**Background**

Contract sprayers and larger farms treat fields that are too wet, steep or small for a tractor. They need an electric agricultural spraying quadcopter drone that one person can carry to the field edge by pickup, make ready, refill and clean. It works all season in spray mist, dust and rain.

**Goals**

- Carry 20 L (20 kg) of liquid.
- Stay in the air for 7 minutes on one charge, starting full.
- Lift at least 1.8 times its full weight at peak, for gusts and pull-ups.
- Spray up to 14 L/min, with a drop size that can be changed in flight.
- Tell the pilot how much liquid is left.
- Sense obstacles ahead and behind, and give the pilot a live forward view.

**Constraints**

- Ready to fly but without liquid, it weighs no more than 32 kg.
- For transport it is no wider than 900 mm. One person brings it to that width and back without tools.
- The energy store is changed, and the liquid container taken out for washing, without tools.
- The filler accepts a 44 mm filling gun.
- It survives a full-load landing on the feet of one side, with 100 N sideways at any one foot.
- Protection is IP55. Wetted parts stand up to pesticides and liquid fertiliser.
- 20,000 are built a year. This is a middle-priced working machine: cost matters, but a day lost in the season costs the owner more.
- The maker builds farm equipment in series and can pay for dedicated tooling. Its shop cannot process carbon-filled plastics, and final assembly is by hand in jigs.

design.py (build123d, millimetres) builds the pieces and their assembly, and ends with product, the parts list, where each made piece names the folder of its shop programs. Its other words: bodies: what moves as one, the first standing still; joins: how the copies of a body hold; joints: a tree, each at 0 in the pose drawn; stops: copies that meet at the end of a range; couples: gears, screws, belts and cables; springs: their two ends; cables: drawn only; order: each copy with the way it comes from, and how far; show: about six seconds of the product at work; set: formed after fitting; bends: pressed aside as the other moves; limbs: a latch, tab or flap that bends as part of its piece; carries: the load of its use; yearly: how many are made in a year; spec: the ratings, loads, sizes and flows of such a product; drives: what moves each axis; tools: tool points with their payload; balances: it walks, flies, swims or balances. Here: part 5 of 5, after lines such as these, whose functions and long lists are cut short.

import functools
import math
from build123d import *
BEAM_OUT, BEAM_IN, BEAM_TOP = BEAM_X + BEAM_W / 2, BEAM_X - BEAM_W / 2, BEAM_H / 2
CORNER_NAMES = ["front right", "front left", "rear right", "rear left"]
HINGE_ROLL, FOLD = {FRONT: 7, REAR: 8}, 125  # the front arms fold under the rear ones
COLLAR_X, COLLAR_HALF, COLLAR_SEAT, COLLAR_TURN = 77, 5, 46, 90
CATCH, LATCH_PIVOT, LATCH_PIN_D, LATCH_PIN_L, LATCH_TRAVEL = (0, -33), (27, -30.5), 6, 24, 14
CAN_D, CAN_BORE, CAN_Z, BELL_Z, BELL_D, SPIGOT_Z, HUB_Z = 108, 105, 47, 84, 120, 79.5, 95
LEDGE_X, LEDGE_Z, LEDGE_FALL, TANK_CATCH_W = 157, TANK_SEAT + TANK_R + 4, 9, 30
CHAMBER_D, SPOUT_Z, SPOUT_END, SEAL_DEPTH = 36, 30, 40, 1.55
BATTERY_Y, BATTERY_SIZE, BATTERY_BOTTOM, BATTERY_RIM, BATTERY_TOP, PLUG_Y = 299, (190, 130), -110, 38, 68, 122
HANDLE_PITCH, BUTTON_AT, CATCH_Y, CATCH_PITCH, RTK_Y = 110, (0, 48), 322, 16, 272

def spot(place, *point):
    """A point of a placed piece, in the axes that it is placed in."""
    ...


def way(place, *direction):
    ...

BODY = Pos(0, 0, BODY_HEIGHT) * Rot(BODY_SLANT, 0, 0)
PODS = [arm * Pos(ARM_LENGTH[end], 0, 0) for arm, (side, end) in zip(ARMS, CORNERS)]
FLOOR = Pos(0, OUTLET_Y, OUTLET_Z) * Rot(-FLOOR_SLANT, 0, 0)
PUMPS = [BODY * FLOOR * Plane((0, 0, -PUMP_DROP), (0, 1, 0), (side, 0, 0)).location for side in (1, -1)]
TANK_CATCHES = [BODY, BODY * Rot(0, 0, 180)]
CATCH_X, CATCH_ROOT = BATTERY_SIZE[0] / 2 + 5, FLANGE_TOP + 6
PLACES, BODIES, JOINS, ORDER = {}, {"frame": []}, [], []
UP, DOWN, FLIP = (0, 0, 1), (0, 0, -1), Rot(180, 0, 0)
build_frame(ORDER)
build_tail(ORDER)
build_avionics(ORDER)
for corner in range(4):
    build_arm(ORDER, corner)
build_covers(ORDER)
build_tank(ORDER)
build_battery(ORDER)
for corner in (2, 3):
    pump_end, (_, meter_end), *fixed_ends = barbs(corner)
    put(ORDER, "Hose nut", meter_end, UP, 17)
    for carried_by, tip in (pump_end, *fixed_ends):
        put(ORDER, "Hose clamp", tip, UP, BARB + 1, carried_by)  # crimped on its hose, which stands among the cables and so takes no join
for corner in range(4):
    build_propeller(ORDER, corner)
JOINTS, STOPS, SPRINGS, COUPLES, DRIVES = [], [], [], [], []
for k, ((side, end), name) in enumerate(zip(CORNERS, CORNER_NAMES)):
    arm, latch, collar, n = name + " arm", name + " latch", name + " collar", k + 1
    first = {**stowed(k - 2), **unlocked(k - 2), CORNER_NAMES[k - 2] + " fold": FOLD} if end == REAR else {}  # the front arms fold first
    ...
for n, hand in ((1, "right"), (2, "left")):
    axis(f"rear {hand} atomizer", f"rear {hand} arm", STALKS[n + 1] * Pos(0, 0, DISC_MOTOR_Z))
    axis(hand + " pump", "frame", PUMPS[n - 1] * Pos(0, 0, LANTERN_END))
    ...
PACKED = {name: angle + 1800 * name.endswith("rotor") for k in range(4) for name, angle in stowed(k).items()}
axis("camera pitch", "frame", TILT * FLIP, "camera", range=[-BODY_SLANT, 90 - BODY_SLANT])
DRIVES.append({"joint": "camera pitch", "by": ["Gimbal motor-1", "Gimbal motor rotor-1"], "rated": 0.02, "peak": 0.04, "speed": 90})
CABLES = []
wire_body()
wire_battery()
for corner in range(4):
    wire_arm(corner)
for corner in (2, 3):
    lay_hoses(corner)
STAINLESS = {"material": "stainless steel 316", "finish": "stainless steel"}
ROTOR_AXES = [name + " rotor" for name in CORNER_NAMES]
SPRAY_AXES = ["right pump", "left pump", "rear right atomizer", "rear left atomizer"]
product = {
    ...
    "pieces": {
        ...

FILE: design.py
        "Set screw, nylon patch": {"bought": "ISO4026 M3x4", **STAINLESS},
        "Stop screw, thread lock": {"bought": "ISO4026 M6x8", **STAINLESS},
        "Locknut M3": {"bought": "ISO10511 M3", **STAINLESS},
        "Locknut M4": {"bought": "ISO10511 M4", **STAINLESS},
        "Locknut M6": {"bought": "ISO7040 M6", **STAINLESS},
        "Locknut M8": {"bought": "ISO7040 M8", **STAINLESS},
        "Washer M6": {"bought": "ISO7089 M6", **STAINLESS},
        "Washer M8": {"bought": "ISO7089 M8", **STAINLESS},
        "Washer M5": {"bought": "ISO7089 M5", **STAINLESS},
        "Motor bearing outer ring": {"bought": "BEARING 6002"},  # with two lip seals, 2RS
        "Motor bearing inner ring": {"bought": "BEARING 6002"},
    },
    "bodies": BODIES,
    "joins": JOINS,
    "joints": JOINTS,
    "stops": STOPS,
    "springs": SPRINGS,
    "limbs": [{"name": "battery catch", "of": "Battery catch-1", "box": [[CATCH_X - 5, -16, CATCH_ROOT], [CATCH_X + 7.2, 16, BATTERY_TOP + 16]],
               "at": list(spot(BODY, CATCH_X + 1.5, CATCH_Y, CATCH_ROOT)), "axis": list(way(BODY, 0, 1, 0)), "range": [0, 7]}]
    + [{"name": f"tank catch {n}", "of": f"Tank catch-{n}", "box": [[BEAM_OUT, -16, 8 - BEAM_TOP], [LEDGE_X + 25, 16, LEDGE_Z + 20]],
        "at": list(spot(catch, BEAM_OUT + 4, 0, 8 - BEAM_TOP)), "axis": list(way(catch, 0, 1, 0)), "range": [0, 4.5]} for n, catch in enumerate(TANK_CATCHES, 1)],
    "bends": [[f"Fold buffer-{n}", f"Arm root-{n}"] for n in (1, 2, 3, 4)],
    "couples": COUPLES,
    "drives": DRIVES,
    "tools": [{"on": "Tank-1", "at": list(spot(BODY, 0, 0, 0)), "payload_kg": 20}],
    "balances": True,
    # Rails. 52.22 V, 400 A: cells > protection module (main switch and fuse; the power button opens it and so cuts every drive) > 13 mm leads of 50 mm2 > blade plug > potted bus bars.
    #   52.22 V, 8 A: fuse on the power board > 4.4 mm trunk in the right beam > spray board. 52.22 V, 3 A: a fuse of its own > 3 mm lead in the left beam > voltage converter.
    #   12 V, 5 A: voltage converter > flight controller, with a resettable fuse at each outlet. 12 V, 1 A: step-down on the spray board and on each motor controller.
    #   3.3 V, 2 A: on each of these boards; the flight controller's is fed through diodes from both the converter and the spray board.
    # Lift motors (88 A peak, no brake; the rotor's angle comes from three two-way phase currents and three phase voltages): the motor controller in each pod, three 4 mm leads;
    #   fed by a 6.5 mm pair with keyed plugs and governed by a 3 mm CAN cable through hinge and tube.
    # Atomizer motors (own drivers, 9 A, 10 A fuse, 4.4 mm lead), solenoid valves and arm lamps: sockets of the motor controller, leads through the hole in its floor.
    # Pump motors (own drivers, a 3 A fuse each) and float switch: spray board, through the tank's plug. Flow meter and load cells: spray board, leads beside the tank.
    # Battery (charge, cell voltages, temperature): CAN through the blade plug's signal contacts and a 2.2 mm lead in the left beam to the flight controller.
    # Gimbal motor with its encoder, pilot camera, stereo camera, front radar and radio: flight controller, leads through the front grommet. Inertial board: a 1.2 mm lead.
    # Spotlights, arm lock sensors and rear radar: flight controller, leads through the side grommets. Rod and RTK antennas: 1.8 mm coaxial cables from the radio module.
    "cables": CABLES,
    "order": ORDER,
    "show": [{"move": {name: 360 for name in ROTOR_AXES}, "seconds": 1},
             {"move": {**{name: 1440 for name in ROTOR_AXES}, **{name: 2160 for name in SPRAY_AXES}, "camera pitch": 60}, "seconds": 3, "steady": True},
             {"move": {**{name: PACKED[name] for name in ROTOR_AXES}, "camera pitch": 0}, "seconds": 1},
             {"move": {**PACKED, **{name + " collar": COLLAR_TURN for name in CORNER_NAMES}}, "seconds": 0.7},
             {"move": {name + " latch": LATCH_TRAVEL for name in CORNER_NAMES}, "seconds": 0.3},
             {"move": {name + " fold": FOLD for name in CORNER_NAMES[:2]}, "seconds": 0.8},
             {"move": {name + " fold": FOLD for name in CORNER_NAMES[2:]}, "seconds": 0.8}],
    "carries": [{"on": ["Tank-1"], "newtons": 200}],
    "spec": {"grams": 32000, "volts": 52.22, "watts": 6300, "ip": 55, "run_hours": 0.12, "use": "outdoor, wet",
             "loads": [{"on": f"Rotor bell-{n}", "newtons": 265, "way": list(UP), "at": list(spot(pod, 0, 0, HUB_Z))} for n, pod in enumerate(PODS, 1)]
             + [{"in": f"Pump housing-{n}", "bar": 1.2} for n in (1, 2)],
             # From the vented tank through the strainer to each pump's spout; hoses lead on to flow meter, valves and discs
             "flows": [{"of": "water", "bar": 0, "in": list(spot(BODY * FLOOR, 0, 0, 10)), "out": list(spot(pump, SPOUT_END - 2, 0, SPOUT_Z)), "bore": 1.5} for pump in PUMPS]},
}
